**Background**

Builders of semiconductor process tools need a short, motor-driven actuator that moves a small fixture in a straight line. A contract builder will supply it as a complete module. The tool provides the drive, limit switches and guards.

**Goals**

- At least 25 mm of travel between limit signals, at 100 mm/s.
- 200 N continuous thrust and 700 N for short moves, acting at the load face.
- 5 kg payload, centred on the load face.
- One-way repeatability within 0.02 mm.
- Survive a full-speed run into either end of travel with the drive still pushing.

**Constraints**

- 300 a year.
- At most 275 x 80 x 85 mm without leads, and 2 kg.
- Mounted level in a clean, dry, room-temperature enclosure. Position need not be held with power off.
- Tool drive: 24 V three-phase servo, 30 W, 2.9 A continuous and 8.7 A peak, with a four-way power plug and a 15-way D-sub for position signals.
- Tool pad: six M5 clearance holes. Four lie on 68 mm along the travel by 30 mm across; two more, 45 mm apart, lie 26 mm beyond the motor-end pair.
- Load face 63 mm above the pad, with four M5 threads on 37 mm along by 24 mm across, and a central cross keyway 6.5 mm wide and 3 mm deep.
- The tool's two slotted switches are 7 mm deep from their seat, with the 3 mm slot starting 2 mm out. Their M3 screws are 12.5 mm apart.
- A premium product: reliability comes before price, but a special tool must earn its cost.
- The builder has CNC mills, lathes, saws and an assembly room. It buys in sheet metal, castings, mouldings, extrusions, grinding, heat treatment, coatings and catalogue motion parts.

## Design

## What the thrust and speed ask of the screw

At 90% screw efficiency, 200 N on a 2 mm lead needs 200 × 0.002 / (2π × 0.9) = 0.071 N m, and 700 N needs 0.248 N m. A 25 mm, 30 W servo gives 0.095 N m rated and 0.29 N m peak. That makes 269 N and 820 N, so I size the structure for 820 N.

Thrust acts at the load face, 63 mm up, and the screw lies 41 mm up. The carriage therefore sees 820 × 22 mm = 18 N m of pitch. The payload adds only 49 N.

| Choice | Option | At the brief's limits | Verdict |
|---|---|---|---|
| Lead | 1 mm | 50 mm/s at 3,000 rpm | too slow |
| | **2 mm** | 100 mm/s, 269 N | chosen |
| | 5 mm | 107 N continuous | too weak without a reducer |
| Motor | beside the slide | 71 + 25 = 96 mm wide | over 80 mm |
| | **in line** | 245.5 mm long | chosen |
| Guide | usual size 15, 24 mm high | leaves 29 mm for a block that needs 37 | too tall |
| | **wide size 15, 16 mm high** | leaves 37 mm | chosen |

## Stacking 63 mm

The rail seat is 10 mm up, the guide takes 16 mm and the moving block 37 mm. The ball nut sits inside the block. Its 24 mm flats pass through a 26 mm slot, with 2 mm of block below and 9 mm above. The two front load threads use that 9 mm roof.

The nut body has a 20.4 mm bore around it and finds its own centre on the screw before its flange is tightened. A shoulder on the block lies against the carriage's ground side and squares the nut to the rail.

## Holding the screw from one end

The 12 x 2 screw is held at the motor end only; the far end is free. A back-to-back pair of 8 x 22 x 7 angular contact bearings takes thrust both ways. The groove root is 12.4 − 1.28 = 11.1 mm across, so an 11 mm shoulder can be turned from the screw itself.

The bearings stand 0.8 mm proud of their seat, so the retainer always clamps the outer rings and never bottoms on the housing. Its four M3 screws at 0.6 N m give about 0.6 / (0.2 × 0.003) = 1 kN each, or 4 kN together. A spacer and locknut clamp the inner rings.

## Joining an upright plate to a thin base

Thrust pries the end plate off the base. Four M5 screws at 6 kN each clamp the joint. On the base's end face the clamp has a lever of 1.5 mm against first opening and the thrust one of 34 mm, so the joint begins to open at 24,000 × 1.5 / 34 = 1,060 N in the worse direction, above the 820 N peak. Two dowels locate it.

If only the base were bolted down, its 18 mm between joint and first screws would bend and let the plate lean about 0.06 mm at the screw axis. The pad's two extra screws therefore go into the plate.

## Stopping at both ends with one rod

Without stops the carriage would hit the plate one way and leave the rail the other. A second end plate would add a large milled piece and block the end from which the slide is fitted. Instead, a 9 mm lug in the block runs between two polyurethane rings on an 8 mm rod, 25.5 mm beside the screw.

Each ring gives about 600 N/mm. A stall compresses it 820 / 600 = 1.4 mm. In an overrun the servo holds speed up to its peak torque, and then the moving parts' 0.2 J adds √(2 × 200 / 600) = 0.8 mm. That makes 2.2 mm and 1,300 N, or 33 N m of yaw on a carriage rated at about 51 N m. There is 3 mm of room: 1 mm of gap plus a 2 mm pocket in the plate.

## Motor, coupling and keys

The motor's threads face the screw, so its fixing screws must enter from inside. A separate adapter allows that. Its two pilots each have 0.02 mm of radial play, 0.04 mm together at nominal size and 0.063 mm at the worst tolerances, and the disc coupling accepts 0.1 mm. The coupling is rated 1 N m; 1,300 N at the nut corresponds to about 0.46 N m.

One window in the housing reaches both the locknut's set screw and the coupling's clamp screw. Four 4 mm holes through housing, retainer and plate let a straight driver reach the nut's flange screws.

## Putting the flag in the switch slot

The blade is 2 mm thick and runs 2.5 to 4.5 mm from the switch seats, which leaves 0.5 mm each side in the slot. A 100 N push by hand bends its 2 mm arm to about 260 MPa. That is close to the yield of 6061, so the flag is 7075.

## Pieces made at 300 a year

No casting or die pays at this number. Milling and turning also give the bores and datum faces directly.

| Piece | Material | Process | What the process asks |
|---|---|---|---|
| Base | 6061-T6 | milled from flat bar | open rail seat |
| End plate | 6061-T6 | milled, bored | housing pilot cut from the motor side |
| Moving block | 6061-T6 | milled, bored | deep counterbores drilled before the nut slot |
| Sensor strip | 6061-T6 | milled | finished from the lip side, then faced |
| Flag | 7075-T6 | milled | 1.5 mm inside radii |
| Housing | 6061-T6 | turned, then milled | bearing seat and adapter pilot in one chucking |
| Motor adapter | 6061-T6 | milled, bored | both pilots in one set-up |
| Retainer, spacer | stainless 303 | turned | true clamping faces |
| Locknut | stainless 303 | turned from hexagon | face and thread in one chucking |
| Stop rod | stainless 303 | turned | ends tapped before the shank is thinned |

Guide, ball screw, bearings, coupling, servo, buffers, plugs and fasteners are bought. The screw's end is machined to order.

## Leads

Four 0.75 mm² wires run in a sleeve to a 9.5 A plug, above the 8.7 A peak. A screened 6 mm cable runs to the D-sub. No lead moves with the slide.

## Assembly and service

1. Fit dowels, rail and end plate to the base.
2. Fit bearings and retainer in the housing, then screw the housing to the plate.
3. Pass the screw through, and hold its spanner flats while tightening the locknut.
4. Fit the stop rod and inner buffer, then slide on the joined block and carriage.
5. Tighten the self-centred nut through the access holes, and fit the outer buffer.
6. Fit the motor unit and tighten its coupling through the window.
7. Add flag, strip, plugs and tie.

To take off the motor unit, loosen one clamp screw and remove four adapter screws.

## Check against the brief

| Target | Verdict |
|---|---|
| 25 mm between signals | met: about 32.6 mm, within 37 mm between buffers |
| 100 mm/s | met at 3,000 rpm |
| 200 / 700 N | to be tested: the motor gives 269 / 820 N at the nut, but the axial ratings of bearings and ball nut are still to be confirmed |
| 5 kg centred | met: 49 N, 1.25 mm off the carriage's middle, adds 0.06 N m to the thrust's 18 N m, against about 51 N m; carriage moment limits any overhang |
| Repeatability 0.02 mm | to be tested |
| End overrun | open: 2.2 mm calculated if the servo holds speed, but 3.0 mm at peak torque from first contact, with 3 mm available; to be tested once the pocket is deeper |
| 275 x 80 x 85 mm | met: 245.5 x 71 x 74 mm |
| 2 kg | met by estimate: 1.7 kg |
| Level, unpowered | met without a brake; the screw can be driven backward |
| Pad, load face, drive and switches | met, if load screws enter 8 mm at most, pad screws 9 mm and switch screws 3.5 mm |
| 300 a year | not shown: milling and turning suit all 11 made pieces, but the machine hours for 3,300 pieces a year are still to be worked out |
| Price | not costed |

The overrun has the least margin. If the drive pushed at peak torque from first contact, the buffer would need about 3.0 mm, which is all the room, and would press with about 1,780 N, or 45 N m of yaw. That case stays open: the plate's 2 mm pocket must be deepened before release, and the carriage, bearings and ball nut checked at that force. Rings of only 370 N/mm would need 820 / 370 + √(2 × 200 / 370) = 3.3 mm and let the carriage hit the plate, so their hardness is fixed at 98 Shore A. The flag's crank is thin, and wider switches will not fit it. The carriage threads are only 4.5 mm deep, so the block's screw lengths must not be changed.

design.py (build123d, millimetres) builds the pieces and their assembly, and ends with product, the parts list, where each made piece names the folder of its shop programs. Its other words: bodies: what moves as one, the first standing still; joins: how the copies of a body hold; joints: a tree, each at 0 in the pose drawn; stops: copies that meet at the end of a range; couples: gears, screws, belts and cables; cables: drawn only; order: each copy with the way it comes from, and how far; show: about six seconds of the product at work; stands: false if it is held, hung or bolted down; mounted: what a wall, door or bench holds; part_of: the larger machine; in_place: wound, tied or threaded where it sits; carries: the load of its use; yearly: how many are made in a year; spec: the ratings, loads, sizes and flows of such a product; drives: what moves each axis; tools: tool points with their payload; unit: two parts of one bought reducer or screw. Part 1 of 2:

FILE: design.py
"""Single-axis ball screw actuator with an in-line servo motor.

X runs along the screw toward the motor, from the end plate's inner face. Z rises from the base's underside.
"""
import math

from build123d import *


# ---- The axis
AXIS_Z = 41
STROKE = 37  # between the buffers, from the carriage flush with the rail's end to 1 mm short of the end plate
LEAD = 2
LEAD_IN, SMALL_CHAMFER, MOUTH = 0.5, 0.3, 0.25  # on bores and spigots, on small rings, and on tapped holes

# ---- Metric screws, by thread diameter
PITCH = {2: 0.4, 2.5: 0.45, 3: 0.5, 4: 0.7, 5: 0.8}
CORE = {3: 2.5, 4: 3.3, 5: 4.2}
CLEAR = {2: 2.2, 2.5: 2.7, 3: 3.4, 4: 4.3, 5: 5.5}
COUNTERBORE = {3: 6, 4: 8, 5: 9}
CAP_HEAD = {2: 3.8, 2.5: 4.5, 3: 5.5, 4: 7, 5: 8.5}
KEY = {2: 1.5, 2.5: 2, 3: 2.5, 4: 3, 5: 4}
SPARE_PITCHES = 2.5  # a blind hole is drilled this far past its thread
PRESS, SLIP = 0.02, 0.02  # reamers under and over a dowel's size
REAM_STOCK, REAM_ROOM = 0.2, 1  # a reamed hole is drilled this much smaller, and this much deeper
BOUGHT_CLEAR = 4.5  # M4 holes of the rail and the nut

PLUS_X, MINUS_X = (1, 0, 0), (-1, 0, 0)
NEAR, FAR = (0, -1, 0), (0, 1, 0)
UP, DOWN = (0, 0, 1), (0, 0, -1)


def around(x, circle, angles):
    """Points on a bolt circle about the X axis; the angles start at +Y."""
    return [(x, circle / 2 * math.cos(math.radians(a)), circle / 2 * math.sin(math.radians(a))) for a in angles]


def pattern(x, along, across, z):
    """Four points in a level rectangle about x."""
    return [(x + i * along / 2, j * across / 2, z) for i, j in ((-1, -1), (-1, 1), (1, 1), (1, -1))]


# ---- Linear guide, size 15 wide: rail 42 x 9.5, carriage 60 x 16 with M4 on 20 x 45
RAIL_L, RAIL_W, RAIL_H = 95.5, 42, 9.5
RAIL_PITCH, RAIL_ROWS, RAIL_BORE_DEPTH = 40, 23, 4.5
RACE_Y, RACE_Z, RACE_R = 21.3, 6.25, 1.65
MARK_Z, FINE_GROOVE = 3, 0.6  # the datum line, and the groove for the ball cage
GUIDE_H = 16
CARRIAGE_X = -48.5
CARRIAGE_L, CARRIAGE_W, CARRIAGE_H = 58, 60, 12.5
STEEL_L, STEEL_BAND, STEEL_LEG_W = 40, 5.3, 48
CAP_DROP, RAIL_GAP = 0.3, 0.5
WIPER_T, SEAL_T, SEAL_INSET = 1.5, 0.75, 0.5
CAPS_L = CARRIAGE_L - 2 * (WIPER_T + SEAL_T)
GREASE_D, GREASE_PITCH, GREASE_Z = 2, 43.5, -2.5
SEAL_SCREW_PITCH, SEAL_SCREW_Z, SEAL_SCREW_D, SEAL_SCREW_HEAD = 30, -3.3, 2, 3
CARRIAGE_HOLES, CARRIAGE_THREAD, SEAL_SCREW_IN = (20, 45), 4.5, 4
GUIDE_BALL, GUIDE_BALLS, RETURN_R = 3.175, 28, 2.7

# ---- Base
BASE_L, BASE_W, BASE_H = 96, 58, 11.5
SEAT_Z, SEAT_PLAY = 10, 0.5  # the rail's datum side lies against the far shoulder of its seat
RAIL_SCREWS = pattern(-BASE_L / 2, RAIL_PITCH, RAIL_ROWS, SEAT_Z)
HOST_HOLES = pattern(-52, 68, 30, SEAT_Z)  # M5 through, for host screws that enter 9 mm at most
JOINT_Z, JOINT_THREAD, JOINT_PITCH, JOINT_DOWEL_Z = 5.5, 11, 10, 3
JOINT_SCREWS = [(0, (k - 1.5) * JOINT_PITCH, JOINT_Z) for k in range(4)]
JOINT_DOWELS = [(0, side * JOINT_PITCH, JOINT_DOWEL_Z) for side in (-1, 1)]
DOWEL_D, DOWEL_L, DOWEL_IN = 3, 12, 7

# ---- Sensor strip. Its seats take the host's miniature slotted switches, 7 across with arms of 2 and a slot of 3
STRIP_H, STRIP_WEB, LIP = 9.5, 3.5, 1.5
STRIP_SCREW_PITCH, STRIP_THREAD = 84, 7.6
LIPS_L, LIP_GAP, LIP_R = 76, 4, 1
FLAG_X = -54
SENSOR_SPAN, SENSOR_PITCH = 39.5, 12.5  # the flag's edge reaches each sensor 2 mm before the block meets a buffer
SENSOR_X = [FLAG_X + side * SENSOR_SPAN / 2 for side in (-1, 1)]
STRIP_SCREW_X = [-BASE_L / 2 + side * STRIP_SCREW_PITCH / 2 for side in (-1, 1)]
STRIP_SCREWS = [(x, -STRIP_WEB, STRIP_H / 2) for x in STRIP_SCREW_X]
SENSOR_HOLES = [(x + side * SENSOR_PITCH / 2, -STRIP_WEB, STRIP_H / 2) for x in SENSOR_X for side in (-1, 1)]
STRIP_TAPS = [(x, -BASE_W / 2, STRIP_H / 2) for x in STRIP_SCREW_X]

# ---- Ball screw 12 x 2 and its flanged nut
SCREW_D, SCREW_TIP_X = 12, -92.5
BALL_D, BALL_CIRCLE, GROOVE_R = 1.2, 12.4, 0.64
FLATS_AF, FLATS_X, FLATS_ANGLE = 10, (-8, -2), 18  # a spanner holds the shaft here while the locknut is tightened
LAND_D, LAND_L = 11, 3  # the bearing shoulder, turned just under the groove's root
JOURNAL_D, JOURNAL_L, LOCK_THREAD_L, LOCK_PITCH = 8, 25, 8, 1  # M8 x 1
STUB_D, STUB_L = 6, 9  # coupling seat
NUT_D, NUT_L, NUT_BORE, NUT_PLAY = 20, 23, 12.7, 0.04
NUT_FLANGE_D, NUT_FLANGE_T, NUT_FLATS = 37, 8, 24
NUT_CIRCLE, NUT_ANGLES = 29, (30, 150, 210, 330)
NUT_WIPER_D, NUT_WIPER_T, NUT_LIP = 16, 1.5, 0.5  # each wiper sits in a groove behind a lip
NUT_WIPER_X = (NUT_LIP - NUT_L, NUT_FLANGE_T - NUT_LIP - NUT_WIPER_T)
CIRCUITS, CIRCUIT_BALLS, CIRCUIT_X, CIRCUIT_STEP = 4, 32, -18, 2.25 * LEAD
DEFLECTOR_D, CROSS_LIFT = 5, 0.45

# ---- Moving block, from the middle of the carriage's top
BLOCK_Z = SEAT_Z + GUIDE_H
BLOCK_L, BLOCK_W, BLOCK_H = 50.5, 60, 37
BLOCK_BACK = -24
DATUM_W, DATUM_H = 4, 3  # a shoulder on the far side lies against the carriage's ground datum face, and squares the nut to the rail
BLOCK_SIDES = (-BLOCK_W / 2, BLOCK_W / 2 + DATUM_W)
BLOCK_FRONT, BLOCK_MID = BLOCK_BACK + BLOCK_L, BLOCK_BACK + BLOCK_L / 2
BORE_Z = AXIS_Z - BLOCK_Z
SLOT_H, SLOT_DEPTH = 26, 13
SLOT_X = BLOCK_FRONT - SLOT_DEPTH
NUT_X = CARRIAGE_X + SLOT_X
NUT_SEAT_D, NUT_SEAT_L = NUT_D + 0.4, NUT_L + 1  # the nut centres itself on the screw before its flange is tightened
PASSAGE_D, NUT_THREAD = 14, 9.5
NUT_TAPS = [(x, y, z + BORE_Z) for x, y, z in around(SLOT_X, NUT_CIRCLE, NUT_ANGLES)]
KEYWAY_W, KEYWAY_DEPTH = 6.5, 3
LOAD_HOLES, LOAD_THREAD = pattern(BLOCK_MID, 37, 24, BLOCK_H), 9  # M5, for load screws that enter 8 mm at most
BLOCK_SCREWS = pattern(0, *CARRIAGE_HOLES, BLOCK_H)
LONG_SCREWS, SHORT_SCREWS = BLOCK_SCREWS[:1], BLOCK_SCREWS[1:]
BLOCK_SEAT_Z = 2  # the front counterbores open into the nut slot
LONG_SEAT_Z = 31.2  # the screw behind the flag is a long one, so that its counterbore ends above the flag's thread
RECESS_DEPTH, RECESS_PLAY = 1.5, 0.1

# ---- Flag, from the foot of its recess
FLAG_W, FLAG_T, FLAG_TOP, FLAG_SCREW_Z = 7, 3, 33, 18.5
CRANK_Z, CRANK_OUT, CRANK_R = 0.5, 8.5, 1.5  # the blade runs 2.5 to 4.5 from the sensor seats, in the middle of the switches' slots
BLADE_T, BLADE_BOTTOM = 2, -13.5
FLAG_SINK = 6
FLAG_THREAD = 6
FLAG_TAP = (FLAG_X - CARRIAGE_X, -BLOCK_W / 2 + RECESS_DEPTH, FLAG_SCREW_Z)

# ---- End stops: a lug in the block runs between two buffers on a rod, which stands in the end plate close behind the screw
STOP_Y, STOP_Z = 25.5, AXIS_Z - 1
BUFFER_D, BUFFER_L, BUFFER_GRIP = 13, 10, 0.2
ROD_D, FOOT_PLAY, FOOT_SUNK, FOOT_THREAD, ROD_THREAD = 8, 0.1, 2, 8, 12
LUG_T, LUG_HOLE, WAY_W = 9, ROD_D + 1, BUFFER_D + 2  # the ways to the lug leave a buffer room to bulge
FOOT_X, ROD_END = (CARRIAGE_X + side * (STROKE / 2 + LUG_T / 2 + BUFFER_L) for side in (1, -1))
BUFFER_X = (ROD_END, FOOT_X - BUFFER_L)
WAY_ENDS = [(0, y, STOP_Z - BLOCK_Z) for y in (STOP_Y, BLOCK_SIDES[1] + 1)]

# ---- End plate
PLATE_T, PLATE_W, PLATE_H, PLATE_CORNER = 16, 68, 74, 3
EDGE_HOLE_X, EDGE_HOLE_PITCH, EDGE_THREAD = 11.5, 61.5, 7
EDGE_HOLES = {side: [(EDGE_HOLE_X, side * PLATE_W / 2, PLATE_H / 2 + k * EDGE_HOLE_PITCH / 2) for k in (-1, 1)] for side in (-1, 1)}
PILOT_DEPTH, PLATE_BORE = 9, 18
JOINT_SEAT, HOUSING_SEAT = 5.5, 3.5  # depths of the counterbores
DOWEL_ROOM = DOWEL_L - DOWEL_IN + 1
PLATE_HOST_PITCH, PLATE_HOST_THREAD = 45, 10  # two more host screws, M5, hold the plate itself down
PLATE_HOST_HOLES = [(PLATE_T / 2, side * PLATE_HOST_PITCH / 2, 0) for side in (-1, 1)]
RELIEF_W, RELIEF_H, RELIEF_Z, RELIEF_R, RELIEF_DEPTH = 63, 15, 19.5, 4.5, 2  # takes the carriage's end while the buffer is squeezed

# ---- Bearing housing and what it holds
HOUSING_D, PILOT_PLAY = 40, 0.04
FLANGE_X, FLANGE_T, FLANGE_SQ, FLANGE_D = 42, 13, 42, 57.5
BEARING_D, BEARING_W, BEARING_BALL, BEARING_BALLS = 22, 7, 3.97, 8  # 708, back to back
BEARING_PROUD = 0.8  # the retainer always stands clear of the housing, so its screws clamp the outer rings at any width tolerance
SHOULDER_D, SHOULDER_L, CHAMBER_D = 19, 2, 35
RETAINER_D, RETAINER_T, RETAINER_BORE, RETAINER_RELIEF = CHAMBER_D - 0.2, 4, 13, 0.5
BOLT_CIRCLE, BOLT_ANGLES = 28, (60, 120, 240, 300)  # tapped through: the plate's screws enter one end, the retainer's the other
CLOCK_CIRCLE, CLOCK_ANGLES, CLOCK_HOLE = 33, (90,), 3.1  # one dowel clocks the housing in the plate
ACCESS_D = 4  # a straight driver reaches each screw of the ball nut through housing, retainer and plate
SPACER_D, SPACER_L = 11.5, RETAINER_T + 0.5
LOCKNUT_L, LOCKNUT_AF, LOCKNUT_CHAMFER = 6.5, 14, 30
LOCKNUT_FACE_D, LOCKNUT_BLANK_D = LOCKNUT_AF - 0.5, LOCKNUT_AF + 4
LOCKNUT_BEVEL = (LOCKNUT_BLANK_D - LOCKNUT_FACE_D) / 2 * math.tan(math.radians(LOCKNUT_CHAMFER))
PAD_D, PAD_L, SET_SCREW_L, SET_SCREW_ANGLE = 2, 1, 3, 20  # the set screw's brass tip spares the thread
HOUSING_X = PLATE_T - PILOT_DEPTH
ROUND_L = FLANGE_X - HOUSING_X
HOUSING_L = ROUND_L + FLANGE_T
BEARING_X = HOUSING_X + SHOULDER_L
SEAT_END = SHOULDER_L + 2 * BEARING_W - BEARING_PROUD
RETAINER_X = BEARING_X + 2 * BEARING_W
LOCKNUT_X = RETAINER_X + SPACER_L
HOUSING_SCREWS, CLOCK_DOWEL, ACCESS_HOLES = ([(x, y, z + AXIS_Z) for x, y, z in around(0, *circle)]
                                             for circle in ((BOLT_CIRCLE, BOLT_ANGLES), (CLOCK_CIRCLE, CLOCK_ANGLES), (NUT_CIRCLE, NUT_ANGLES)))

# ---- Clamping double-disc coupling, and the window in the housing's far side for its key
# It takes 0.1 of offset between the shafts; the adapter's two pilots allow 0.063 at most.
COUPLING_D, HUB_L, DISC_PACK, MIDDLE_L = 19, 8.5, 2, 4
CLAMP_Z, CLAMP_SEAT, CLAMP_L, SLIT = 6.25, 2.5, 8, 0.8
STUD_D, STUD_CIRCLE, DISCS_T, DISC_BORE = 4, 14, 0.4, 8.5
COUPLING_X = BEARING_X + JOURNAL_L + 0.5
COUPLING_END = COUPLING_X + 2 * (HUB_L + DISC_PACK) + MIDDLE_L
WINDOW_W = 7
WINDOW_ENDS = (LOCKNUT_X + LOCKNUT_L / 2 - HOUSING_X, COUPLING_X + HUB_L / 2 - HOUSING_X)

# ---- Motor adapter
ADAPTER_X = FLANGE_X + FLANGE_T
ADAPTER_T, ADAPTER_SQ, ADAPTER_CORNER = 7, 40, 1
ADAPTER_PITCH = 34
SPIGOT_D, SPIGOT_L = 36, 10  # it guides the motor before the coupling meets the screw
SPIGOT_ROOM, MOTOR_SEAT, ADAPTER_THREAD = SPIGOT_L + 0.5, SPIGOT_L + 2, 6
ADAPTER_HOLES = [(i * ADAPTER_PITCH / 2, j * ADAPTER_PITCH / 2) for i, j in ((-1, -1), (-1, 1), (1, 1), (1, -1))]

# ---- Servo motor, from its mounting face: pilot 20, two M3 on a 28 circle, shaft 5
MOTOR_X = ADAPTER_X + ADAPTER_T
MOTOR_SQ, MOTOR_R = 25, 1.2
FRONT_L, FRAME_L, REAR_L = 6, 39, 4.5
REAR_X = FRONT_L + FRAME_L
MOTOR_PILOT_D, MOTOR_PILOT_L, MOTOR_CIRCLE = 20, 2, 28
MOUNT_ANGLES, TIE_ANGLES = (45, 225), (135, 315)
NOTCH, NOTCH_L, TIE_L, TIE_WASHER = 5.5, 4.5, 44, (5.2, 0.6)
SHAFT_D, SHAFT_OUT, SHAFT_END = 5, 14, 57
ROTOR_BEARING_D, ROTOR_BEARING_W = 13, 4  # 695
STATOR_D, STATOR_BORE, STATOR_X, STATOR_L, TEETH, TOOTH_W = 22, 11.6, 9, 28, 6, 3
SLOT_RADII, COIL_RADII, COIL_W, END_TURN, STAR_L = (6.6, 9.6), (6.9, 8.9), 6.4, 2.5, 2
MAGNET_D = 11
OUTLET_X, OUTLET_L, OUTLET_W, OUTLET_H, OUTLET_SLOPE = 29, 17, 18, 5.2, (6, 2)
GASKET_W, GASKET_T = 22, 1.2
OUTLET_SCREWS, OUTLET_SCREW_L = [(37.5, y, 17.2) for y in (-7, 7)], 7
STEM_X, STEM = STATOR_X + STATOR_L + END_TURN + STAR_L / 2, (2, 6)
WIRE_D, WIRE_Z, WIRE_IN, WIRE_Y = 1.8, 15.3, 8, (-3.3, -1.1, 1.1, 3.3)

# ---- Encoder under its cover
COVER_X = REAR_X + REAR_L
COVER_L, COVER_BOTTOM, COVER_TOP, COVER_WALL = 38, -9.5, 16, 1.2
COVER_END = COVER_X + COVER_L
LID_L, LID_Z, LID_SEAT, LID_NOTCH = 7, 3.3, 12.2, 5
DISC_D, DISC_X, DISC_T = 15, 55.5, 0.6
BOARD_X, BOARD_T, POST_Y, POST_Z, SOCKET_L = 59.5, 1.2, 8, 11, 4.5
CABLE_D, CABLE_Z = 6, -2.5

# ---- D-sub plug, shell size A with locking holes 33.3 apart, in its hood
DSUB_AT, DSUB_DIP, DSUB_ROLL = (25.3, 0, 88.3), 3.5, 44
DSUB_FLANGE, DSUB_LOCKS = (39.2, 12.5, 0.8), 33.3
SHELL_W, SHELL_T, SHELL_L, SHELL_WALL, SHELL_BACK = 26, 9.1, 6, 0.4, 4
PIN_PITCH, PIN_ROWS, DIMPLE_R = 2.74, 2.84, 0.65
HOOD_L, HOOD_W, HOOD_T, HOOD_WALL = 43.5, 26, 15, 1.5
HOOD_STRAIGHT, HOOD_NECK, HOOD_CONE = 30, 14, (15.5, 7.8)
EAR_L, EAR_T, TONGUE_L, TONGUE_W = 6.5, 10, 3.5, 15
HOOD_SCREW_X, HOOD_SCREW_Z, HOOD_SEAT, HOOD_POCKET = 26, 9.7, 4, 5.1
GROMMET_D, GROMMET_L = 9, 6

# ---- Power lead, its four-way plug and the tie
SLEEVE_D = 7  # the sleeve flattens in its folds and is drawn round
PLUG_SQ, PLUG_L, PLUG_NOSE, PLUG_PITCH, PLUG_IN = 9.8, 23.7, 10, 4.14, 8
PLUG_AT, PLUG_WAY = (143, 47, 110), (0.4, 0.92, 0)
TIE_AT, TIE_SLANT, TIE_W, TIE_T = (93.5, 0, 81), 22, 4.8, 1.2
BUNDLE = {"sleeve out": (-3.6, 5.2, SLEEVE_D), "sleeve back": (3.6, 5.2, SLEEVE_D), "encoder": (0, -0.3, CABLE_D), "wires": (0, -5.6, 4.6)}


# ---- Helpers
def at(point, way):
    """A place whose Z axis points the given way."""
    return Plane(origin=point, z_dir=way).location


def holes(points, way):
    """Places on a face that looks the given way."""
    return Locations(*[at(point, way) for point in points])


def drilled(d, thread):
    """Depth of the core hole under a blind thread."""
    return round(thread + SPARE_PITCHES * PITCH[d], 1)


def tapped(d, thread):
    """A blind metric thread at the current places."""
    CounterSinkHole(d / 2, d / 2 + MOUTH, thread, counter_sink_angle=90)
    Hole(CORE[d] / 2, drilled(d, thread))


def dowel_seat(d, depth):
    """A blind hole at the current places, reamed for a pressed dowel."""
    Hole((d - PRESS) / 2, depth)
    Hole((d - REAM_STOCK) / 2, depth + REAM_ROOM)


def outline(*points, plane=Plane.XY):
    """A closed section; on Plane.XY its points are (x, radius) of a turned piece."""
    with BuildSketch(plane) as section:
        Polygon(*points, align=None)
    return section.sketch


def ring(outer, inner, x=0):
    """A ring's section, square to the X axis."""
    with BuildSketch(Plane.YZ.offset(x)) as section:
        Circle(outer / 2)
        Circle(inner / 2, mode=Mode.SUBTRACT)
    return section.sketch


def block(xs, ys, zs, mode=Mode.ADD):
    """A box between two limits on each axis."""
    with Locations((min(xs), min(ys), min(zs))):
        Box(*(abs(b - a) for a, b in (xs, ys, zs)), align=Align.MIN, mode=mode)


def rod(d, x0, x1, y=0, z=0, mode=Mode.ADD):
    """A cylinder along X."""
    with Locations(((x0 + x1) / 2, y, z)):
        Cylinder(d / 2, abs(x1 - x0), rotation=(0, 90, 0), mode=mode)


def wide(width, middle=0):
    return middle - width / 2, middle + width / 2


def ball_track():
    """One right-hand turn of the ball groove, from +Y at x = 0."""
    with BuildPart() as turn:
        with BuildLine():
            Helix(LEAD, LEAD, BALL_CIRCLE / 2)
        with BuildSketch(Plane.XZ):
            with Locations((BALL_CIRCLE / 2, 0)):
                Circle(GROOVE_R)
        sweep(is_frenet=True)
    return Plane.YZ.location * turn.part


# ---- Made pieces
def make_base():
    with BuildPart() as base:
        block((-BASE_L, 0), wide(BASE_W), (0, BASE_H))
        block((-BASE_L, 0), (-RAIL_W / 2 - SEAT_PLAY, RAIL_W / 2), (SEAT_Z, BASE_H), Mode.SUBTRACT)
        with holes(RAIL_SCREWS, UP):
            Hole(4 / 2)
        with holes(HOST_HOLES, UP):
            Hole(5 / 2)
        with holes(JOINT_SCREWS, PLUS_X):
            tapped(5, JOINT_THREAD)
        with holes(JOINT_DOWELS, PLUS_X):
            dowel_seat(DOWEL_D, DOWEL_IN)
        with holes(STRIP_TAPS, NEAR):
            tapped(4, STRIP_THREAD)
    return base.part


def make_end_plate():
    with BuildPart() as plate:
        with BuildSketch(Plane.YZ) as face:
            Rectangle(PLATE_W, PLATE_H, align=(Align.CENTER, Align.MIN))
            chamfer(face.vertices().group_by(Axis.Y)[-1], PLATE_CORNER)
        extrude(amount=PLATE_T)
        with holes([(PLATE_T, 0, AXIS_Z)], PLUS_X):
            CounterBoreHole(PLATE_BORE / 2, HOUSING_D / 2, PILOT_DEPTH)
        chamfer(plate.edges().filter_by(GeomType.CIRCLE).group_by(Axis.X)[-1], LEAD_IN)
        with holes(HOUSING_SCREWS, MINUS_X):
            CounterBoreHole(CLEAR[3] / 2, COUNTERBORE[3] / 2, HOUSING_SEAT)
        with holes([(PLATE_T, y, z) for _, y, z in JOINT_SCREWS], PLUS_X):
            CounterBoreHole(CLEAR[5] / 2, COUNTERBORE[5] / 2, JOINT_SEAT)
        with holes(JOINT_DOWELS, MINUS_X):
            Hole((DOWEL_D + SLIP) / 2, DOWEL_ROOM)
            Hole((DOWEL_D - REAM_STOCK) / 2, DOWEL_ROOM + REAM_ROOM)
        with holes(CLOCK_DOWEL, MINUS_X):
            Hole(CLOCK_HOLE / 2)
        with holes(ACCESS_HOLES, MINUS_X):
            Hole(ACCESS_D / 2)
        with holes([(0, STOP_Y, STOP_Z)], MINUS_X):
            CounterBoreHole(CLEAR[5] / 2, BUFFER_D / 2, FOOT_SUNK)
        with BuildSketch(Plane.YZ):
            with Locations((0, RELIEF_Z)):
                RectangleRounded(RELIEF_W, RELIEF_H, RELIEF_R)
        extrude(amount=RELIEF_DEPTH, mode=Mode.SUBTRACT)
        with holes(PLATE_HOST_HOLES, DOWN):
            tapped(5, PLATE_HOST_THREAD)
        for side, points in EDGE_HOLES.items():
            with holes(points, (0, side, 0)):
                tapped(3, EDGE_THREAD)
    return plate.part


def make_moving_block():
    near, far = BLOCK_SIDES
    with BuildPart() as body:
        block((BLOCK_BACK, BLOCK_FRONT), BLOCK_SIDES, (0, BLOCK_H))
        block((BLOCK_BACK, BLOCK_FRONT), (CARRIAGE_W / 2, far), (-DATUM_H, 0))
        block((SLOT_X, BLOCK_FRONT), BLOCK_SIDES, wide(SLOT_H, BORE_Z), Mode.SUBTRACT)
        block(wide(KEYWAY_W, BLOCK_MID), BLOCK_SIDES, (BLOCK_H - KEYWAY_DEPTH, BLOCK_H), Mode.SUBTRACT)
        block(wide(FLAG_W, FLAG_TAP[0]), (near, near + RECESS_DEPTH), (0, BLOCK_H), Mode.SUBTRACT)
        for side in (-1, 1):  # a way from each end to the stop lug
            with BuildSketch(Plane.YZ.offset(side * LUG_T / 2)):
                with Locations((sum(y for _, y, _ in WAY_ENDS) / 2, STOP_Z - BLOCK_Z)):
                    SlotCenterToCenter(WAY_ENDS[1][1] - STOP_Y, WAY_W)
            extrude(amount=side * BLOCK_L, mode=Mode.SUBTRACT)
        with holes(WAY_ENDS[:1], PLUS_X):
            Hole(LUG_HOLE / 2)
        with holes([(SLOT_X, 0, BORE_Z)], PLUS_X):
            CounterSinkHole(NUT_SEAT_D / 2, NUT_SEAT_D / 2 + LEAD_IN, NUT_SEAT_L, counter_sink_angle=90)
            Hole(PASSAGE_D / 2)
        with holes(NUT_TAPS, PLUS_X):
            tapped(4, NUT_THREAD)
        with holes(SHORT_SCREWS, UP):
            CounterBoreHole(CLEAR[4] / 2, COUNTERBORE[4] / 2, BLOCK_H - BLOCK_SEAT_Z)
        with holes(LONG_SCREWS, UP):
            CounterBoreHole(CLEAR[4] / 2, COUNTERBORE[4] / 2, BLOCK_H - LONG_SEAT_Z)
        with holes(LOAD_HOLES[:2], UP):
            tapped(5, LOAD_THREAD)
        with holes(LOAD_HOLES[2:], UP):
            Hole(5 / 2, LOAD_THREAD + 1)
        with holes([FLAG_TAP], NEAR):
            tapped(3, FLAG_THREAD)
    return body.part


FLAG_OUTLINE = [  # (y, z, radius of the corner)
    (0, CRANK_Z, 0), (0, FLAG_TOP, 0), (-FLAG_T, FLAG_TOP, 0), (-FLAG_T, CRANK_Z + BLADE_T, CRANK_R),
    (-CRANK_OUT, CRANK_Z + BLADE_T, 0), (-CRANK_OUT, BLADE_BOTTOM, 0), (BLADE_T - CRANK_OUT, BLADE_BOTTOM, 0), (BLADE_T - CRANK_OUT, CRANK_Z, CRANK_R),
]


def make_flag():
    with BuildPart() as flag:
        with BuildSketch(Plane.YZ) as side:
            Polygon(*[(y, z) for y, z, _ in FLAG_OUTLINE], align=None)
            fillet([side.vertices().sort_by_distance((y, z))[0] for y, z, r in FLAG_OUTLINE if r], CRANK_R)
        extrude(amount=(FLAG_W - RECESS_PLAY) / 2, both=True)
        with holes([(0, -FLAG_T, FLAG_SCREW_Z)], NEAR):
            CounterSinkHole(CLEAR[3] / 2, FLAG_SINK / 2, counter_sink_angle=90)
    return flag.part


def make_stop_rod():  # its origin lies on the end plate's inner face
    foot, r, c = (BUFFER_D - FOOT_PLAY) / 2, ROD_D / 2, SMALL_CHAMFER
    with BuildPart() as stop:
        revolve(outline(
            (ROD_END, 0), (ROD_END, r - c), (ROD_END + c, r), (FOOT_X, r), (FOOT_X, foot - c), (FOOT_X + c, foot),
            (FOOT_SUNK - c, foot), (FOOT_SUNK, foot - c), (FOOT_SUNK, 0),
        ), Axis.X)
        with holes([(FOOT_SUNK, 0, 0)], PLUS_X):
            tapped(5, FOOT_THREAD)
        with holes([(ROD_END, 0, 0)], MINUS_X):
            tapped(5, ROD_THREAD)
    return stop.part


def make_sensor_strip():
    face, top = -STRIP_WEB, -STRIP_WEB - LIP
    with BuildPart() as strip:
        block((-BASE_L, 0), (top, 0), (0, STRIP_H))
        with BuildSketch():  # the lips stop short of the screw heads and are broken at each sensor
            with Locations(*[(x, top) for x in SENSOR_X]):
                RectangleRounded(LIP_GAP, 2 * LIP, LIP_R)
            with Locations(*[(-BASE_L / 2 + side * LIPS_L, top) for side in (-1, 1)]):
                RectangleRounded(LIPS_L, 2 * LIP, LIP_R)
        extrude(amount=STRIP_H, mode=Mode.SUBTRACT)
        block((-BASE_L, 0), (top, face), (LIP, STRIP_H - LIP), Mode.SUBTRACT)
        with holes(STRIP_SCREWS, NEAR):
            Hole(CLEAR[4] / 2)
        with holes(SENSOR_HOLES, NEAR):
            CounterSinkHole(3 / 2, 3 / 2 + MOUTH, counter_sink_angle=90)
    return strip.part


def make_housing():
    r, c = (HOUSING_D - PILOT_PLAY) / 2, LEAD_IN
    spigot_x = HOUSING_L - SPIGOT_ROOM
    with BuildPart() as housing:
        revolve(outline(
            (0, SHOULDER_D / 2), (0, r - c), (c, r), (ROUND_L, r), (ROUND_L, FLANGE_D / 2), (HOUSING_L, FLANGE_D / 2),
            (HOUSING_L, SPIGOT_D / 2 + c), (HOUSING_L - c, SPIGOT_D / 2), (spigot_x, SPIGOT_D / 2), (spigot_x - c, CHAMBER_D / 2), (SEAT_END, CHAMBER_D / 2),
            (SEAT_END, BEARING_D / 2 + c), (SEAT_END - c, BEARING_D / 2), (SHOULDER_L, BEARING_D / 2), (SHOULDER_L, SHOULDER_D / 2),
        ), Axis.X)
        block((0, HOUSING_L), wide(FLANGE_SQ), wide(FLANGE_SQ), Mode.INTERSECT)
        with holes(around(0, BOLT_CIRCLE, BOLT_ANGLES), MINUS_X):
            Hole(3 / 2, SEAT_END)
        with holes(around(0, NUT_CIRCLE, NUT_ANGLES), MINUS_X):
            Hole(ACCESS_D / 2, SEAT_END)
        with holes(around(0, CLOCK_CIRCLE, CLOCK_ANGLES), MINUS_X):
            dowel_seat(DOWEL_D, DOWEL_IN)
        with holes([(HOUSING_L, y, z) for y, z in ADAPTER_HOLES], PLUS_X):
            tapped(3, ADAPTER_THREAD)
        with BuildSketch(Plane.XZ):  # key window
            with Locations((sum(WINDOW_ENDS) / 2, CLAMP_Z)):
                SlotCenterToCenter(WINDOW_ENDS[1] - WINDOW_ENDS[0], WINDOW_W)
        extrude(amount=-FLANGE_SQ, mode=Mode.SUBTRACT)
    return housing.part


def make_motor_adapter():
    with BuildPart() as adapter:
        with BuildSketch(Plane.YZ) as face:
            Rectangle(ADAPTER_SQ, ADAPTER_SQ)
            chamfer(face.vertices(), ADAPTER_CORNER)
        extrude(amount=ADAPTER_T)
        rod(SPIGOT_D - PILOT_PLAY, -SPIGOT_L, 0)
        rod(MOTOR_PILOT_D, -SPIGOT_L, ADAPTER_T, mode=Mode.SUBTRACT)
        circles = adapter.edges().filter_by(GeomType.CIRCLE).group_by(Axis.X)
        chamfer([circles[0].sort_by(SortBy.RADIUS)[-1], *circles[-1]], LEAD_IN)
        with holes([(ADAPTER_T, y, z) for y, z in ADAPTER_HOLES], PLUS_X):
            Hole(CLEAR[3] / 2)
        with holes(around(-SPIGOT_L, MOTOR_CIRCLE, MOUNT_ANGLES), MINUS_X):
            CounterBoreHole(CLEAR[3] / 2, COUNTERBORE[3] / 2, MOTOR_SEAT)
    return adapter.part


def make_bearing_retainer():  # it is relieved, so that it presses the outer ring only
    with BuildPart() as retainer:
        extrude(ring(RETAINER_D, RETAINER_BORE), RETAINER_T)
        chamfer(retainer.edges().filter_by(GeomType.CIRCLE).group_by(SortBy.RADIUS)[-1], SMALL_CHAMFER)
        rod(SHOULDER_D, 0, RETAINER_RELIEF, mode=Mode.SUBTRACT)
        with holes(around(0, BOLT_CIRCLE, BOLT_ANGLES), MINUS_X):
            Hole(CLEAR[3] / 2)
        with holes(around(0, NUT_CIRCLE, NUT_ANGLES), MINUS_X):
            Hole(ACCESS_D / 2)
    return retainer.part


def make_spacer():
    with BuildPart() as spacer:
        extrude(ring(SPACER_D, JOURNAL_D + SLIP), SPACER_L)
        chamfer(spacer.edges().filter_by(GeomType.CIRCLE), SMALL_CHAMFER)
    return spacer.part


def make_locknut():
    face, rim = LOCKNUT_FACE_D / 2, LOCKNUT_BLANK_D / 2
    with BuildPart() as nut:
        revolve(outline(
            (0, JOURNAL_D / 2), (0, face), (LOCKNUT_BEVEL, rim), (LOCKNUT_L - LOCKNUT_BEVEL, rim), (LOCKNUT_L, face), (LOCKNUT_L, JOURNAL_D / 2),
        ), Axis.X)
        with BuildSketch(Plane.YZ):
            RegularPolygon(LOCKNUT_AF / 2, 6, major_radius=False)
        extrude(amount=LOCKNUT_L, mode=Mode.INTERSECT)
        with holes([(LOCKNUT_L / 2, 0, LOCKNUT_AF / 2)], UP):
            Hole(3 / 2, LOCKNUT_AF / 2)
    return nut.part


# ---- Linear guide (bought)
def rail_section(gap=0):
    """The rail seen from its end, grown by a gap; z = 0 is its underside."""
    with BuildSketch(Plane.YZ) as section:
        Rectangle(RAIL_W + 2 * gap, RAIL_H + gap, align=(Align.CENTER, Align.MIN))
        chamfer(section.vertices().group_by(Axis.Y)[-1], 0.5)
        with Locations((-RACE_Y, RACE_Z), (RACE_Y, RACE_Z)):
            Circle(RACE_R - gap, mode=Mode.SUBTRACT)
    return section.sketch


def make_rail():
    with BuildPart() as rail:
        extrude(rail_section(), RAIL_L)
        for side in (-1, 1):
            block((0, RAIL_L), wide(FINE_GROOVE, side * (RACE_Y - RACE_R)), wide(FINE_GROOVE, RACE_Z), Mode.SUBTRACT)
            rod(FINE_GROOVE, 0, RAIL_L, side * RAIL_W / 2, MARK_Z, Mode.SUBTRACT)
        with holes([(x + BASE_L, y, RAIL_H) for x, y, _ in RAIL_SCREWS], UP):
            CounterBoreHole(BOUGHT_CLEAR / 2, COUNTERBORE[4] / 2, RAIL_BORE_DEPTH)
    return rail.part


def ball_loop(side=1):
    """The path of one circuit: along the rail's groove and back through the carriage."""
    with BuildSketch(Plane.XY.offset(RACE_Z - GUIDE_H)) as loop:
        with Locations((0, side * (RACE_Y + RETURN_R))):
            SlotCenterToCenter(STEEL_L, 2 * RETURN_R)
    return loop.sketch.wire()


def cut_ball_ways():
    """Takes the rail's channel and both ball circuits out of the part that is being built."""
    block(wide(CARRIAGE_L), wide(RAIL_W + 2 * RAIL_GAP), (-GUIDE_H, RAIL_H + RAIL_GAP - GUIDE_H), Mode.SUBTRACT)
    for side in (-1, 1):
        path = ball_loop(side)
        with BuildSketch(Plane(path @ 0, z_dir=path % 0)) as way:
            Circle(RACE_R)
        sweep(way.sketch, path, mode=Mode.SUBTRACT)


def make_carriage_body():
    with BuildPart() as body:
        block(wide(STEEL_L), wide(CARRIAGE_W), (-STEEL_BAND, 0))
        chamfer(body.edges().filter_by(Axis.X).group_by(Axis.Z)[-1], 0.6)
        block(wide(STEEL_L), wide(STEEL_LEG_W), (-CARRIAGE_H, 0))
        cut_ball_ways()
        with holes(pattern(0, *CARRIAGE_HOLES, 0), UP):
            Hole(4 / 2, CARRIAGE_THREAD)
    return body.part


def make_carriage_returns():
    """Both end caps and the return channels along the sides, one moulding."""
    with BuildPart() as returns:
        block(wide(CAPS_L), wide(CARRIAGE_W - CAP_DROP), (-CARRIAGE_H, -CAP_DROP))
        chamfer(returns.edges().filter_by(Axis.X).group_by(Axis.Z)[-1], 0.5)
        block(wide(STEEL_L), wide(CARRIAGE_W), (-STEEL_BAND, 0), Mode.SUBTRACT)
        block(wide(STEEL_L), wide(STEEL_LEG_W), (-CARRIAGE_H, 0), Mode.SUBTRACT)
        cut_ball_ways()
        with holes([(x, y, GREASE_Z) for x in wide(GREASE_PITCH) for y in wide(CARRIAGE_W)], FAR):
            Hole(GREASE_D / 2, 1.5)
        with holes([(x, y, SEAL_SCREW_Z) for x in wide(CAPS_L) for y in wide(SEAL_SCREW_PITCH)], PLUS_X):
            Hole(SEAL_SCREW_D / 2, SEAL_SCREW_IN + 1)
    return returns.part


def make_carriage_balls():
    path = ball_loop()
    with BuildPart() as balls:
        with Locations(*[path @ (k / GUIDE_BALLS) for k in range(GUIDE_BALLS)]):
            Sphere(GUIDE_BALL / 2)
        with BuildSketch(Plane(path @ 0, z_dir=path % 0)) as cage:
            Circle(0.5)
        sweep(cage.sketch, path)
    return balls.part


def carriage_end(thickness, inset, gap, hole):
    """A plate on the carriage's end that follows the rail's section at a gap."""
    with BuildPart() as plate:
        block((0, thickness), wide(CARRIAGE_W - CAP_DROP - 2 * inset), (-CARRIAGE_H, -CAP_DROP - inset))
        chamfer(plate.edges().filter_by(Axis.X).group_by(Axis.Z)[-1], 0.5)
        extrude(Pos(0, 0, -GUIDE_H) * rail_section(gap), thickness, mode=Mode.SUBTRACT)
        with holes([(thickness, y, SEAL_SCREW_Z) for y in wide(SEAL_SCREW_PITCH)], PLUS_X):
            Hole(hole / 2)
    return plate.part


def make_oil_wiper():
    return carriage_end(WIPER_T, 0, 0.2, SEAL_SCREW_D)


def make_end_seal():  # its lip wipes the rail, and is drawn just clear of it
    return carriage_end(SEAL_T, SEAL_INSET, 0.05, SEAL_SCREW_HEAD)


def make_seal_screw():
    with BuildPart() as screw:
        rod(SEAL_SCREW_D, -SEAL_SCREW_IN, WIPER_T)
        rod(SEAL_SCREW_HEAD, WIPER_T, WIPER_T + SEAL_T)
        for size in ((2, 0.4), (0.4, 2)):
            block(wide(1, WIPER_T + SEAL_T), wide(size[0]), wide(size[1]), Mode.SUBTRACT)
    return screw.part


# ---- Ball screw and nut (bought, the end machined to order); the shaft's origin is its bearing shoulder
def make_ball_screw():
    tip, r, c = SCREW_TIP_X - BEARING_X, SCREW_D / 2, LEAD_IN
    end = JOURNAL_L + STUB_L
    first = NUT_X + CIRCUIT_X - BEARING_X
    first -= LEAD * math.ceil((first - tip + GROOVE_R) / LEAD)
    turn = ball_track()
    with BuildPart() as shaft:
        revolve(outline(
            (tip, 0), (tip, r - 1), (tip + 1, r), (-LAND_L, r), (-LAND_L, LAND_D / 2), (0, LAND_D / 2), (0, JOURNAL_D / 2),
            (JOURNAL_L - c, JOURNAL_D / 2), (JOURNAL_L, JOURNAL_D / 2 - c), (JOURNAL_L, STUB_D / 2), (end - c, STUB_D / 2), (end, STUB_D / 2 - c), (end, 0),
        ), Axis.X)
        with Locations(*[(first + k * LEAD, 0, 0) for k in range(math.ceil((GROOVE_R - LAND_L - first) / LEAD))]):
            add(turn, mode=Mode.SUBTRACT)
        with BuildSketch(Plane.YZ.offset(FLATS_X[0] - BEARING_X)):
            with PolarLocations((FLATS_AF + SCREW_D) / 2, 2, -FLATS_ANGLE):
                Rectangle(SCREW_D, SCREW_D)
        extrude(amount=FLATS_X[1] - FLATS_X[0], mode=Mode.SUBTRACT)
    return shaft.part


CIRCUIT_PLACES = [Pos(CIRCUIT_X + k * CIRCUIT_STEP, 0, 0) * Rot(360 * k / CIRCUITS, 0, 0) for k in range(CIRCUITS)]
DEFLECTOR_Y = (BALL_CIRCLE + BALL_D) / 2 + CROSS_LIFT + 0.1
DEFLECTOR_PLACES = [place * at((LEAD / 2, DEFLECTOR_Y, 0), FAR) for place in CIRCUIT_PLACES]


def make_ball_nut():
    r, c, turn = (NUT_D - NUT_PLAY) / 2, LEAD_IN, ball_track()
    with BuildPart() as nut:
        revolve(outline(
            (-NUT_L, NUT_BORE / 2), (-NUT_L, r - c), (c - NUT_L, r), (0, r), (0, NUT_FLANGE_D / 2), (NUT_FLANGE_T - c, NUT_FLANGE_D / 2),
            (NUT_FLANGE_T, NUT_FLANGE_D / 2 - c), (NUT_FLANGE_T, NUT_BORE / 2),
        ), Axis.X)
        for x, end in zip(NUT_WIPER_X, (-NUT_L, NUT_FLANGE_T)):
            rod(NUT_WIPER_D, x, x + NUT_WIPER_T, mode=Mode.SUBTRACT)
            rod(NUT_WIPER_D - 2 * NUT_LIP, x + NUT_WIPER_T / 2, end, mode=Mode.SUBTRACT)
        block((-NUT_L, NUT_FLANGE_T), wide(2 * NUT_FLANGE_D), wide(NUT_FLATS), Mode.INTERSECT)
        with holes(around(NUT_FLANGE_T, NUT_CIRCLE, NUT_ANGLES), PLUS_X):
            Hole(BOUGHT_CLEAR / 2)
        with Locations(*CIRCUIT_PLACES):
            add(turn, mode=Mode.SUBTRACT)
        with Locations(*DEFLECTOR_PLACES):
            Hole(DEFLECTOR_D / 2, 3)
    return nut.part


def make_nut_balls():  # one circuit: nearly a turn in the groove, then back over the crest
    step, cross = 360 / CIRCUIT_BALLS, 2  # two balls each side of the deflector's middle are lifted
    with BuildPart() as balls:
        for k in range(CIRCUIT_BALLS):
            angle = (k + 0.5) * step
            off = min(k, CIRCUIT_BALLS - 1 - k)
            x, r = LEAD * angle / 360, BALL_CIRCLE / 2
            if off < cross:
                x, r = LEAD / 2 + math.copysign(0.35 * (off + 0.5), angle - 180), r + CROSS_LIFT
            with Locations(*around(x, 2 * r, [angle])):
                Sphere(BALL_D / 2)
    return balls.part


def make_deflector():
    with BuildPart() as deflector:
        Cylinder(DEFLECTOR_D / 2, 2.2, align=(Align.CENTER, Align.CENTER, Align.MIN))
    return deflector.part


def make_nut_wiper():
    with BuildPart() as wiper:
        extrude(ring(NUT_WIPER_D, SCREW_D + 0.1), NUT_WIPER_T)
    return wiper.part


# ---- Bearings, buffers and coupling (bought)
def bearing_ring(bore, outside, width, ball, count, outer):
    """The inner ring, or the outer ring with its balls and both seals."""
    pitch = (bore + outside) / 2
    land = (outside - bore) * 0.32
    with BuildPart() as part:
        extrude(ring(outside, outside - land) if outer else ring(bore + land, bore), width)
        chamfer(part.edges().filter_by(GeomType.CIRCLE).group_by(SortBy.RADIUS)[-1 if outer else 0], 0.3)
        with Locations(at((width / 2, 0, 0), PLUS_X)):
            Torus(pitch / 2, ball / 2 + (-0.05 if outer else 0.03), mode=Mode.SUBTRACT)
        if outer:
            with Locations(*around(width / 2, pitch, [360 * (k + 0.5) / count for k in range(count)])):
                Sphere(ball / 2)
            for x in (0.2, width - 0.6):
                extrude(ring(outside - land, bore + land + 0.2, x), 0.4)
    return part.part


def make_thrust_bearing(outer):
    return bearing_ring(JOURNAL_D, BEARING_D, BEARING_W, BEARING_BALL, BEARING_BALLS, outer)


def make_rotor_bearing(outer):
    return bearing_ring(SHAFT_D, ROTOR_BEARING_D, ROTOR_BEARING_W, 2, 8, outer)


def make_buffer():
    with BuildPart() as buffer:
        extrude(ring(BUFFER_D, ROD_D - BUFFER_GRIP), BUFFER_L)
        chamfer(buffer.edges().filter_by(GeomType.CIRCLE), LEAD_IN)
    return buffer.part


def make_coupling_hub(bore):
    with BuildPart() as hub:
        extrude(ring(COUPLING_D, bore), HUB_L)
        chamfer(hub.edges().filter_by(GeomType.CIRCLE), 0.3)
        block((0, HUB_L), wide(SLIT), (0, COUPLING_D), Mode.SUBTRACT)
        with holes([(HUB_L / 2, COUPLING_D / 2, CLAMP_Z)], FAR):
            CounterBoreHole(2 / 2, CAP_HEAD[2] / 2 + 0.1, COUPLING_D / 2 - CLAMP_SEAT)
            Hole(CLEAR[2] / 2, COUPLING_D / 2)
    return hub.part


def make_disc_pack():
    """The flexing discs, on two studs toward a hub and two toward the middle ring."""
    with BuildPart() as pack:
        extrude(ring(COUPLING_D, DISC_BORE, DISC_PACK / 2), DISCS_T / 2, both=True)
        for x, angles in ((0, (45, 225)), (DISC_PACK, (135, 315))):
            for _, y, z in around(0, STUD_CIRCLE, angles):
                rod(STUD_D, x, DISC_PACK / 2, y, z)
    return pack.part


def make_coupling_middle():
    with BuildPart() as middle:
        extrude(ring(COUPLING_D, DISC_BORE), MIDDLE_L)
        chamfer(middle.edges().filter_by(GeomType.CIRCLE), SMALL_CHAMFER)
    return middle.part


# ---- Servo motor with encoder (bought)
def motor_square(x):
    with BuildSketch(Plane.YZ.offset(x)) as section:
        RectangleRounded(MOTOR_SQ, MOTOR_SQ, MOTOR_R)
    return section.sketch


def make_front_shield():
    with BuildPart() as shield:
        extrude(motor_square(0), FRONT_L)
        chamfer(shield.edges().group_by(Axis.X)[-1], 0.3)
        rod(MOTOR_PILOT_D - PILOT_PLAY, -MOTOR_PILOT_L, 0)
        chamfer(shield.edges().group_by(Axis.X)[0], 0.3)
        rod(ROTOR_BEARING_D, 0, FRONT_L, mode=Mode.SUBTRACT)
        rod(ROTOR_BEARING_D - 2, -MOTOR_PILOT_L, 0, mode=Mode.SUBTRACT)
        for side in (-1, 1):  # room for the tie screws' heads
            corner = (side * (MOTOR_SQ / 2 - NOTCH), side * MOTOR_SQ / 2)
            block((0, NOTCH_L), corner, [-v for v in corner], Mode.SUBTRACT)
        with holes(around(0, MOTOR_CIRCLE, MOUNT_ANGLES), MINUS_X):
            Hole(3 / 2)
        with holes(around(0, MOTOR_CIRCLE, TIE_ANGLES), MINUS_X):
            Hole(CLEAR[2.5] / 2)
    return shield.part


def make_motor_frame():
    with BuildPart() as frame:
        extrude(motor_square(FRONT_L), FRAME_L)
        rod(STATOR_D, FRONT_L, REAR_X, mode=Mode.SUBTRACT)
        with holes(around(FRONT_L, MOTOR_CIRCLE, TIE_ANGLES), MINUS_X):
            Hole(CLEAR[2.5] / 2)
        block(wide(STEM[0], STEM_X), wide(STEM[1]), (0, MOTOR_SQ), Mode.SUBTRACT)
        with holes(OUTLET_SCREWS, UP):
            Hole(2 / 2, OUTLET_SCREW_L + 0.5)
    return frame.part


def make_rear_shield():
    with BuildPart() as shield:
        extrude(motor_square(REAR_X), REAR_L)
        chamfer(shield.edges().group_by(Axis.X)[0], 0.3)
        block((OUTLET_X + OUTLET_L, COVER_X), wide(MOTOR_SQ - 1), (0, COVER_TOP))
        fillet(shield.edges().filter_by(Axis.X).group_by(Axis.Z)[-1], MOTOR_R)
        rod(ROTOR_BEARING_D + 3, COVER_X, COVER_X + 1.5)
        rod(ROTOR_BEARING_D, REAR_X, REAR_X + ROTOR_BEARING_W, mode=Mode.SUBTRACT)
        rod(ROTOR_BEARING_D - 2, REAR_X, BOARD_X, mode=Mode.SUBTRACT)
        for y in wide(2 * POST_Y):
            rod(3, COVER_X, BOARD_X, y, POST_Z)
        with holes(around(REAR_X, MOTOR_CIRCLE, TIE_ANGLES), MINUS_X):
            Hole(2.5 / 2, REAR_L - 0.5)
    return shield.part


def make_stator():
    with BuildPart() as stator:
        with BuildSketch(Plane.YZ.offset(STATOR_X)):
            Circle(STATOR_D / 2)
            Circle(SLOT_RADII[1], mode=Mode.SUBTRACT)
            Circle(SLOT_RADII[0])
            with PolarLocations(sum(SLOT_RADII) / 2, TEETH):
                Rectangle(4, TOOTH_W)
            with PolarLocations(SLOT_RADII[0], TEETH, 180 / TEETH):
                Rectangle(3, 1, mode=Mode.SUBTRACT)
            Circle(STATOR_BORE / 2, mode=Mode.SUBTRACT)
        extrude(amount=STATOR_L)
    return stator.part


def make_winding():  # a coil on each tooth, and the ring that joins them
    with BuildPart() as winding:
        for k in range(TEETH):
            with BuildSketch(Plane.XZ.rotated((360 * k / TEETH, 0, 0)).offset(COIL_RADII[0])):
                with Locations((STATOR_X + STATOR_L / 2, 0)):
                    RectangleRounded(STATOR_L + 2 * END_TURN, COIL_W, 2)
                    Rectangle(STATOR_L, TOOTH_W, mode=Mode.SUBTRACT)
            extrude(amount=COIL_RADII[1] - COIL_RADII[0])
        extrude(ring(2 * COIL_RADII[1], 2 * COIL_RADII[0], STEM_X), STAR_L / 2, both=True)
    return winding.part

def make_rotor():
    with BuildPart() as rotor:
        rod(SHAFT_D, -SHAFT_OUT, SHAFT_END)
        chamfer(rotor.edges().filter_by(GeomType.CIRCLE), 0.3)
        rod(SHAFT_D + 2, ROTOR_BEARING_W, REAR_X)
        rod(MAGNET_D, STATOR_X, STATOR_X + STATOR_L)
        block((-SHAFT_OUT, -MOTOR_PILOT_L - 1), wide(SHAFT_D), (SHAFT_D / 2 - 0.5, SHAFT_D), Mode.SUBTRACT)
    return rotor.part


def make_outlet_gasket():
    with BuildPart() as gasket:
        block((OUTLET_X - 0.5, OUTLET_X + OUTLET_L), wide(GASKET_W), (MOTOR_SQ / 2, MOTOR_SQ / 2 + GASKET_T))
        fillet(gasket.edges().filter_by(Axis.Z), 1.5)
        block(wide(STEM[0], STEM_X), wide(STEM[1]), (0, MOTOR_SQ), Mode.SUBTRACT)
        with holes(OUTLET_SCREWS, UP):
            Hole(CLEAR[2] / 2)
    return gasket.part


def make_lead_outlet():
    foot, end = MOTOR_SQ / 2 + GASKET_T, OUTLET_X + OUTLET_L
    top = foot + OUTLET_H
    with BuildPart() as outlet:
        extrude(outline((OUTLET_X, foot), (end, foot), (end, top - OUTLET_SLOPE[1]), (end - OUTLET_SLOPE[0], top), (OUTLET_X, top), plane=Plane.XZ), OUTLET_W / 2, both=True)
        fillet(outlet.edges().filter_by(Axis.Z), 1)
        block(wide(STEM[0], STEM_X), wide(STEM[1]), (COIL_RADII[1], foot))  # terminals down to the winding
        with holes([(OUTLET_X, y, WIRE_Z) for y in WIRE_Y], MINUS_X):
            Hole(WIRE_D / 2 + 0.05, WIRE_IN)
        with holes([(x, y, top) for x, y, _ in OUTLET_SCREWS], UP):
            CounterBoreHole(CLEAR[2] / 2, 2.3, top - OUTLET_SCREWS[0][2])
    return outlet.part


LID_SCREWS = [(COVER_END - LID_L / 2, y, LID_SEAT) for y in wide(MOTOR_SQ - LID_NOTCH)]


def cover_section(x, wall=0):
    with BuildSketch(Plane.YZ.offset(x)) as section:
        with Locations((0, (COVER_BOTTOM + COVER_TOP) / 2)):
            RectangleRounded(MOTOR_SQ - 2 * wall, COVER_TOP - COVER_BOTTOM - 2 * wall, 2 - wall)
    return section.sketch


def make_encoder_cover():
    with BuildPart() as cover:
        extrude(cover_section(COVER_X), COVER_L)
        fillet(cover.edges().group_by(Axis.X)[-1], 0.6)
        extrude(cover_section(COVER_X, COVER_WALL), COVER_L - LID_L - COVER_WALL, mode=Mode.SUBTRACT)
        block((COVER_END - LID_L, COVER_END), wide(MOTOR_SQ), (LID_Z, COVER_TOP), Mode.SUBTRACT)
        rod(CABLE_D + 0.1, COVER_X, COVER_END, 0, CABLE_Z, Mode.SUBTRACT)
        for y in wide(MOTOR_SQ):  # catches on the rear shield
            block((COVER_X, COVER_X + 1.5), wide(1.2, y), (COVER_BOTTOM, COVER_BOTTOM + 4.3), Mode.SUBTRACT)
        with holes([(x, y, LID_Z) for x, y, _ in LID_SCREWS], UP):
            Hole(1, 4)
    return cover.part


def make_cable_lid():
    with BuildPart() as lid:
        block((COVER_END - LID_L, COVER_END), wide(MOTOR_SQ), (LID_Z, COVER_TOP))
        for y in wide(MOTOR_SQ):
            block((COVER_END - LID_L, COVER_END), wide(2 * LID_NOTCH, y), (LID_SEAT, COVER_TOP), Mode.SUBTRACT)
        chamfer([edge for face in lid.faces().filter_by(Axis.Y).sort_by(Axis.Y)[::3] for edge in face.edges()], 0.3)
        with holes(LID_SCREWS, UP):
            Hole(CLEAR[2] / 2)
    return lid.part


def make_encoder_disc():
    with BuildPart() as disc:
        extrude(ring(8, SHAFT_D, DISC_X), -3.5)
        extrude(ring(DISC_D, SHAFT_D, DISC_X), DISC_T)
    return disc.part


def make_encoder_board():  # with its interpolator and line driver
    back = BOARD_X + BOARD_T
    with BuildPart() as board:
        extrude(cover_section(BOARD_X, COVER_WALL + 0.5), BOARD_T)
        block((back, back + 1.2), wide(7, -2), wide(7, 6))
        block((back, back + 1.5), wide(4, 6), wide(5, 5))
    return board.part


def make_encoder_head():
    with BuildPart() as head:
        block((DISC_X - 2.5, BOARD_X), wide(6), (DISC_D / 2 - 2.5, DISC_D / 2 + 3))
        block((DISC_X - 0.3, DISC_X + DISC_T + 0.3), wide(6), (0, DISC_D / 2 + 0.5), Mode.SUBTRACT)
    return head.part


def make_encoder_socket():
    back = BOARD_X + BOARD_T
    with BuildPart() as socket:
        block((back, back + SOCKET_L), wide(14), wide(6.5, CABLE_Z))
    return socket.part


# ---- Plugs and tie (bought)
def d_shape(x, inset=0):
    """The D of a D-sub shell, its flanks at 10 degrees."""
    with BuildSketch(Plane.YZ.offset(x)) as section:
        Trapezoid(SHELL_W + 0.8 - 2 * inset, SHELL_T - 2 * inset, 80, rotation=-90)
        fillet(section.vertices(), 2.6 - inset)
    return section.sketch


def make_dsub_shell():
    length, width, thickness = DSUB_FLANGE
    with BuildPart() as shell:
        with BuildSketch(Plane.YZ):
            RectangleRounded(width, length, 1)
            with GridLocations(1, DSUB_LOCKS, 1, 2):
                Circle(1.55, mode=Mode.SUBTRACT)
        extrude(amount=-thickness)
        extrude(d_shape(0), -thickness - SHELL_L)
        extrude(d_shape(SHELL_BACK, SHELL_WALL), -SHELL_BACK - thickness - SHELL_L, mode=Mode.SUBTRACT)
        with Locations(*[(-thickness - SHELL_L / 2, 0, z) for z in wide(SHELL_W)]):  # an earthing dimple in each flank
            Sphere(DIMPLE_R, mode=Mode.SUBTRACT)
    return shell.part


def make_dsub_insert():
    """The insulator with its fifteen pins."""
    with BuildPart() as insert:
        extrude(d_shape(0, SHELL_WALL), -DSUB_FLANGE[2])
        extrude(d_shape(0, 2), SHELL_BACK)
        for count, y in zip((8, 7), wide(PIN_ROWS)):
            for k in range(count):
                rod(1, -SHELL_L, 0, y, (k - (count - 1) / 2) * PIN_PITCH)
    return insert.part


def hood_outline(wall=0):
    w, neck = HOOD_W / 2 - wall, HOOD_NECK / 2 - wall
    with BuildSketch(Plane.XZ) as section:
        Polygon((0, -w), (HOOD_STRAIGHT, -w), (HOOD_L - wall, -neck), (HOOD_L - wall, neck), (HOOD_STRAIGHT, w), (0, w), align=None)
        fillet(section.vertices().group_by(Axis.X)[1], 8)
    return section.sketch


def hood_cone(wall=0):
    """Rounds the hood's neck toward the cable."""
    wide_r, neck_r = (r - wall for r in HOOD_CONE)
    return outline((0, 0), (0, wide_r), (HOOD_STRAIGHT, wide_r), (HOOD_L, neck_r), (HOOD_L, 0))


def make_hood_half():
    half, ear = HOOD_T / 2, DSUB_FLANGE[0] / 2
    with BuildPart() as room:
        extrude(hood_outline(HOOD_WALL), half - HOOD_WALL)
        revolve(hood_cone(HOOD_WALL), Axis.X, mode=Mode.INTERSECT)
    with BuildPart() as hood:
        extrude(hood_outline(), half)
        fillet(hood.faces().sort_by(Axis.Y)[0].edges().filter_by(lambda edge: edge.center().X > 1), 1.2)
        revolve(hood_cone(), Axis.X, mode=Mode.INTERSECT)
        extrude(outline((0, -ear), (EAR_L - 1.5, -ear), (EAR_L, 1.5 - ear), (EAR_L, ear - 1.5), (EAR_L - 1.5, ear), (0, ear), plane=Plane.XZ), EAR_T / 2)
        block((-TONGUE_L, 0), (-half, -SHELL_T / 2), wide(TONGUE_W))  # hooks over the plug's flange
        block((-DSUB_FLANGE[2], 0), (-DSUB_FLANGE[1] / 2, 0), wide(TONGUE_W), Mode.SUBTRACT)
        add(room.part, mode=Mode.SUBTRACT)
        for z in wide(2 * HOOD_SCREW_Z):
            block(wide(7.6, HOOD_SCREW_X), (0, HOOD_WALL - half), wide(6, math.copysign(HOOD_SCREW_Z - 0.9, z)))
        with BuildSketch(Plane.XZ.offset(HOOD_SEAT)):  # pockets for a nut and a head, open to the edges
            with Locations((HOOD_SCREW_X, HOOD_SCREW_Z)):
                RegularPolygon(HOOD_POCKET / 2, 6, major_radius=False, rotation=30)
                Rectangle(HOOD_POCKET, HOOD_W / 2, align=(Align.CENTER, Align.MIN))
            with Locations((HOOD_SCREW_X, -HOOD_SCREW_Z)):
                Circle(HOOD_POCKET / 2)
                Rectangle(HOOD_POCKET, HOOD_W / 2, align=(Align.CENTER, Align.MAX))
        extrude(amount=half, mode=Mode.SUBTRACT)
        with holes([(HOOD_SCREW_X, 0, z) for z in wide(2 * HOOD_SCREW_Z)], FAR):
            Hole(CLEAR[2.5] / 2)
        for z in wide(DSUB_LOCKS):
            rod(3.1, 0, EAR_L, 0, z, Mode.SUBTRACT)
        rod(GROMMET_D, HOOD_L - GROMMET_L, HOOD_L, mode=Mode.SUBTRACT)
        block((EAR_L + 0.5, EAR_L + 5), (-half, 0.3 - half), wide(20), Mode.SUBTRACT)  # sunk name field
    return hood.part


def make_grommet():  # the hood squeezes it onto the cable; it is drawn as squeezed
    inside = HOOD_L - HOOD_WALL
    with BuildPart() as grommet:
        extrude(ring(GROMMET_D, CABLE_D, HOOD_L + 1), -GROMMET_L)
        chamfer(grommet.edges().group_by(Axis.X)[-1].sort_by(SortBy.RADIUS)[-1], 0.5)
        extrude(ring(GROMMET_D + 1.5, CABLE_D, inside), -1.5)
    return grommet.part


PLUG_WAYS = [(i * PLUG_PITCH / 2, j * PLUG_PITCH / 2) for i, j in ((-1, -1), (-1, 1), (1, -1), (1, 1))]
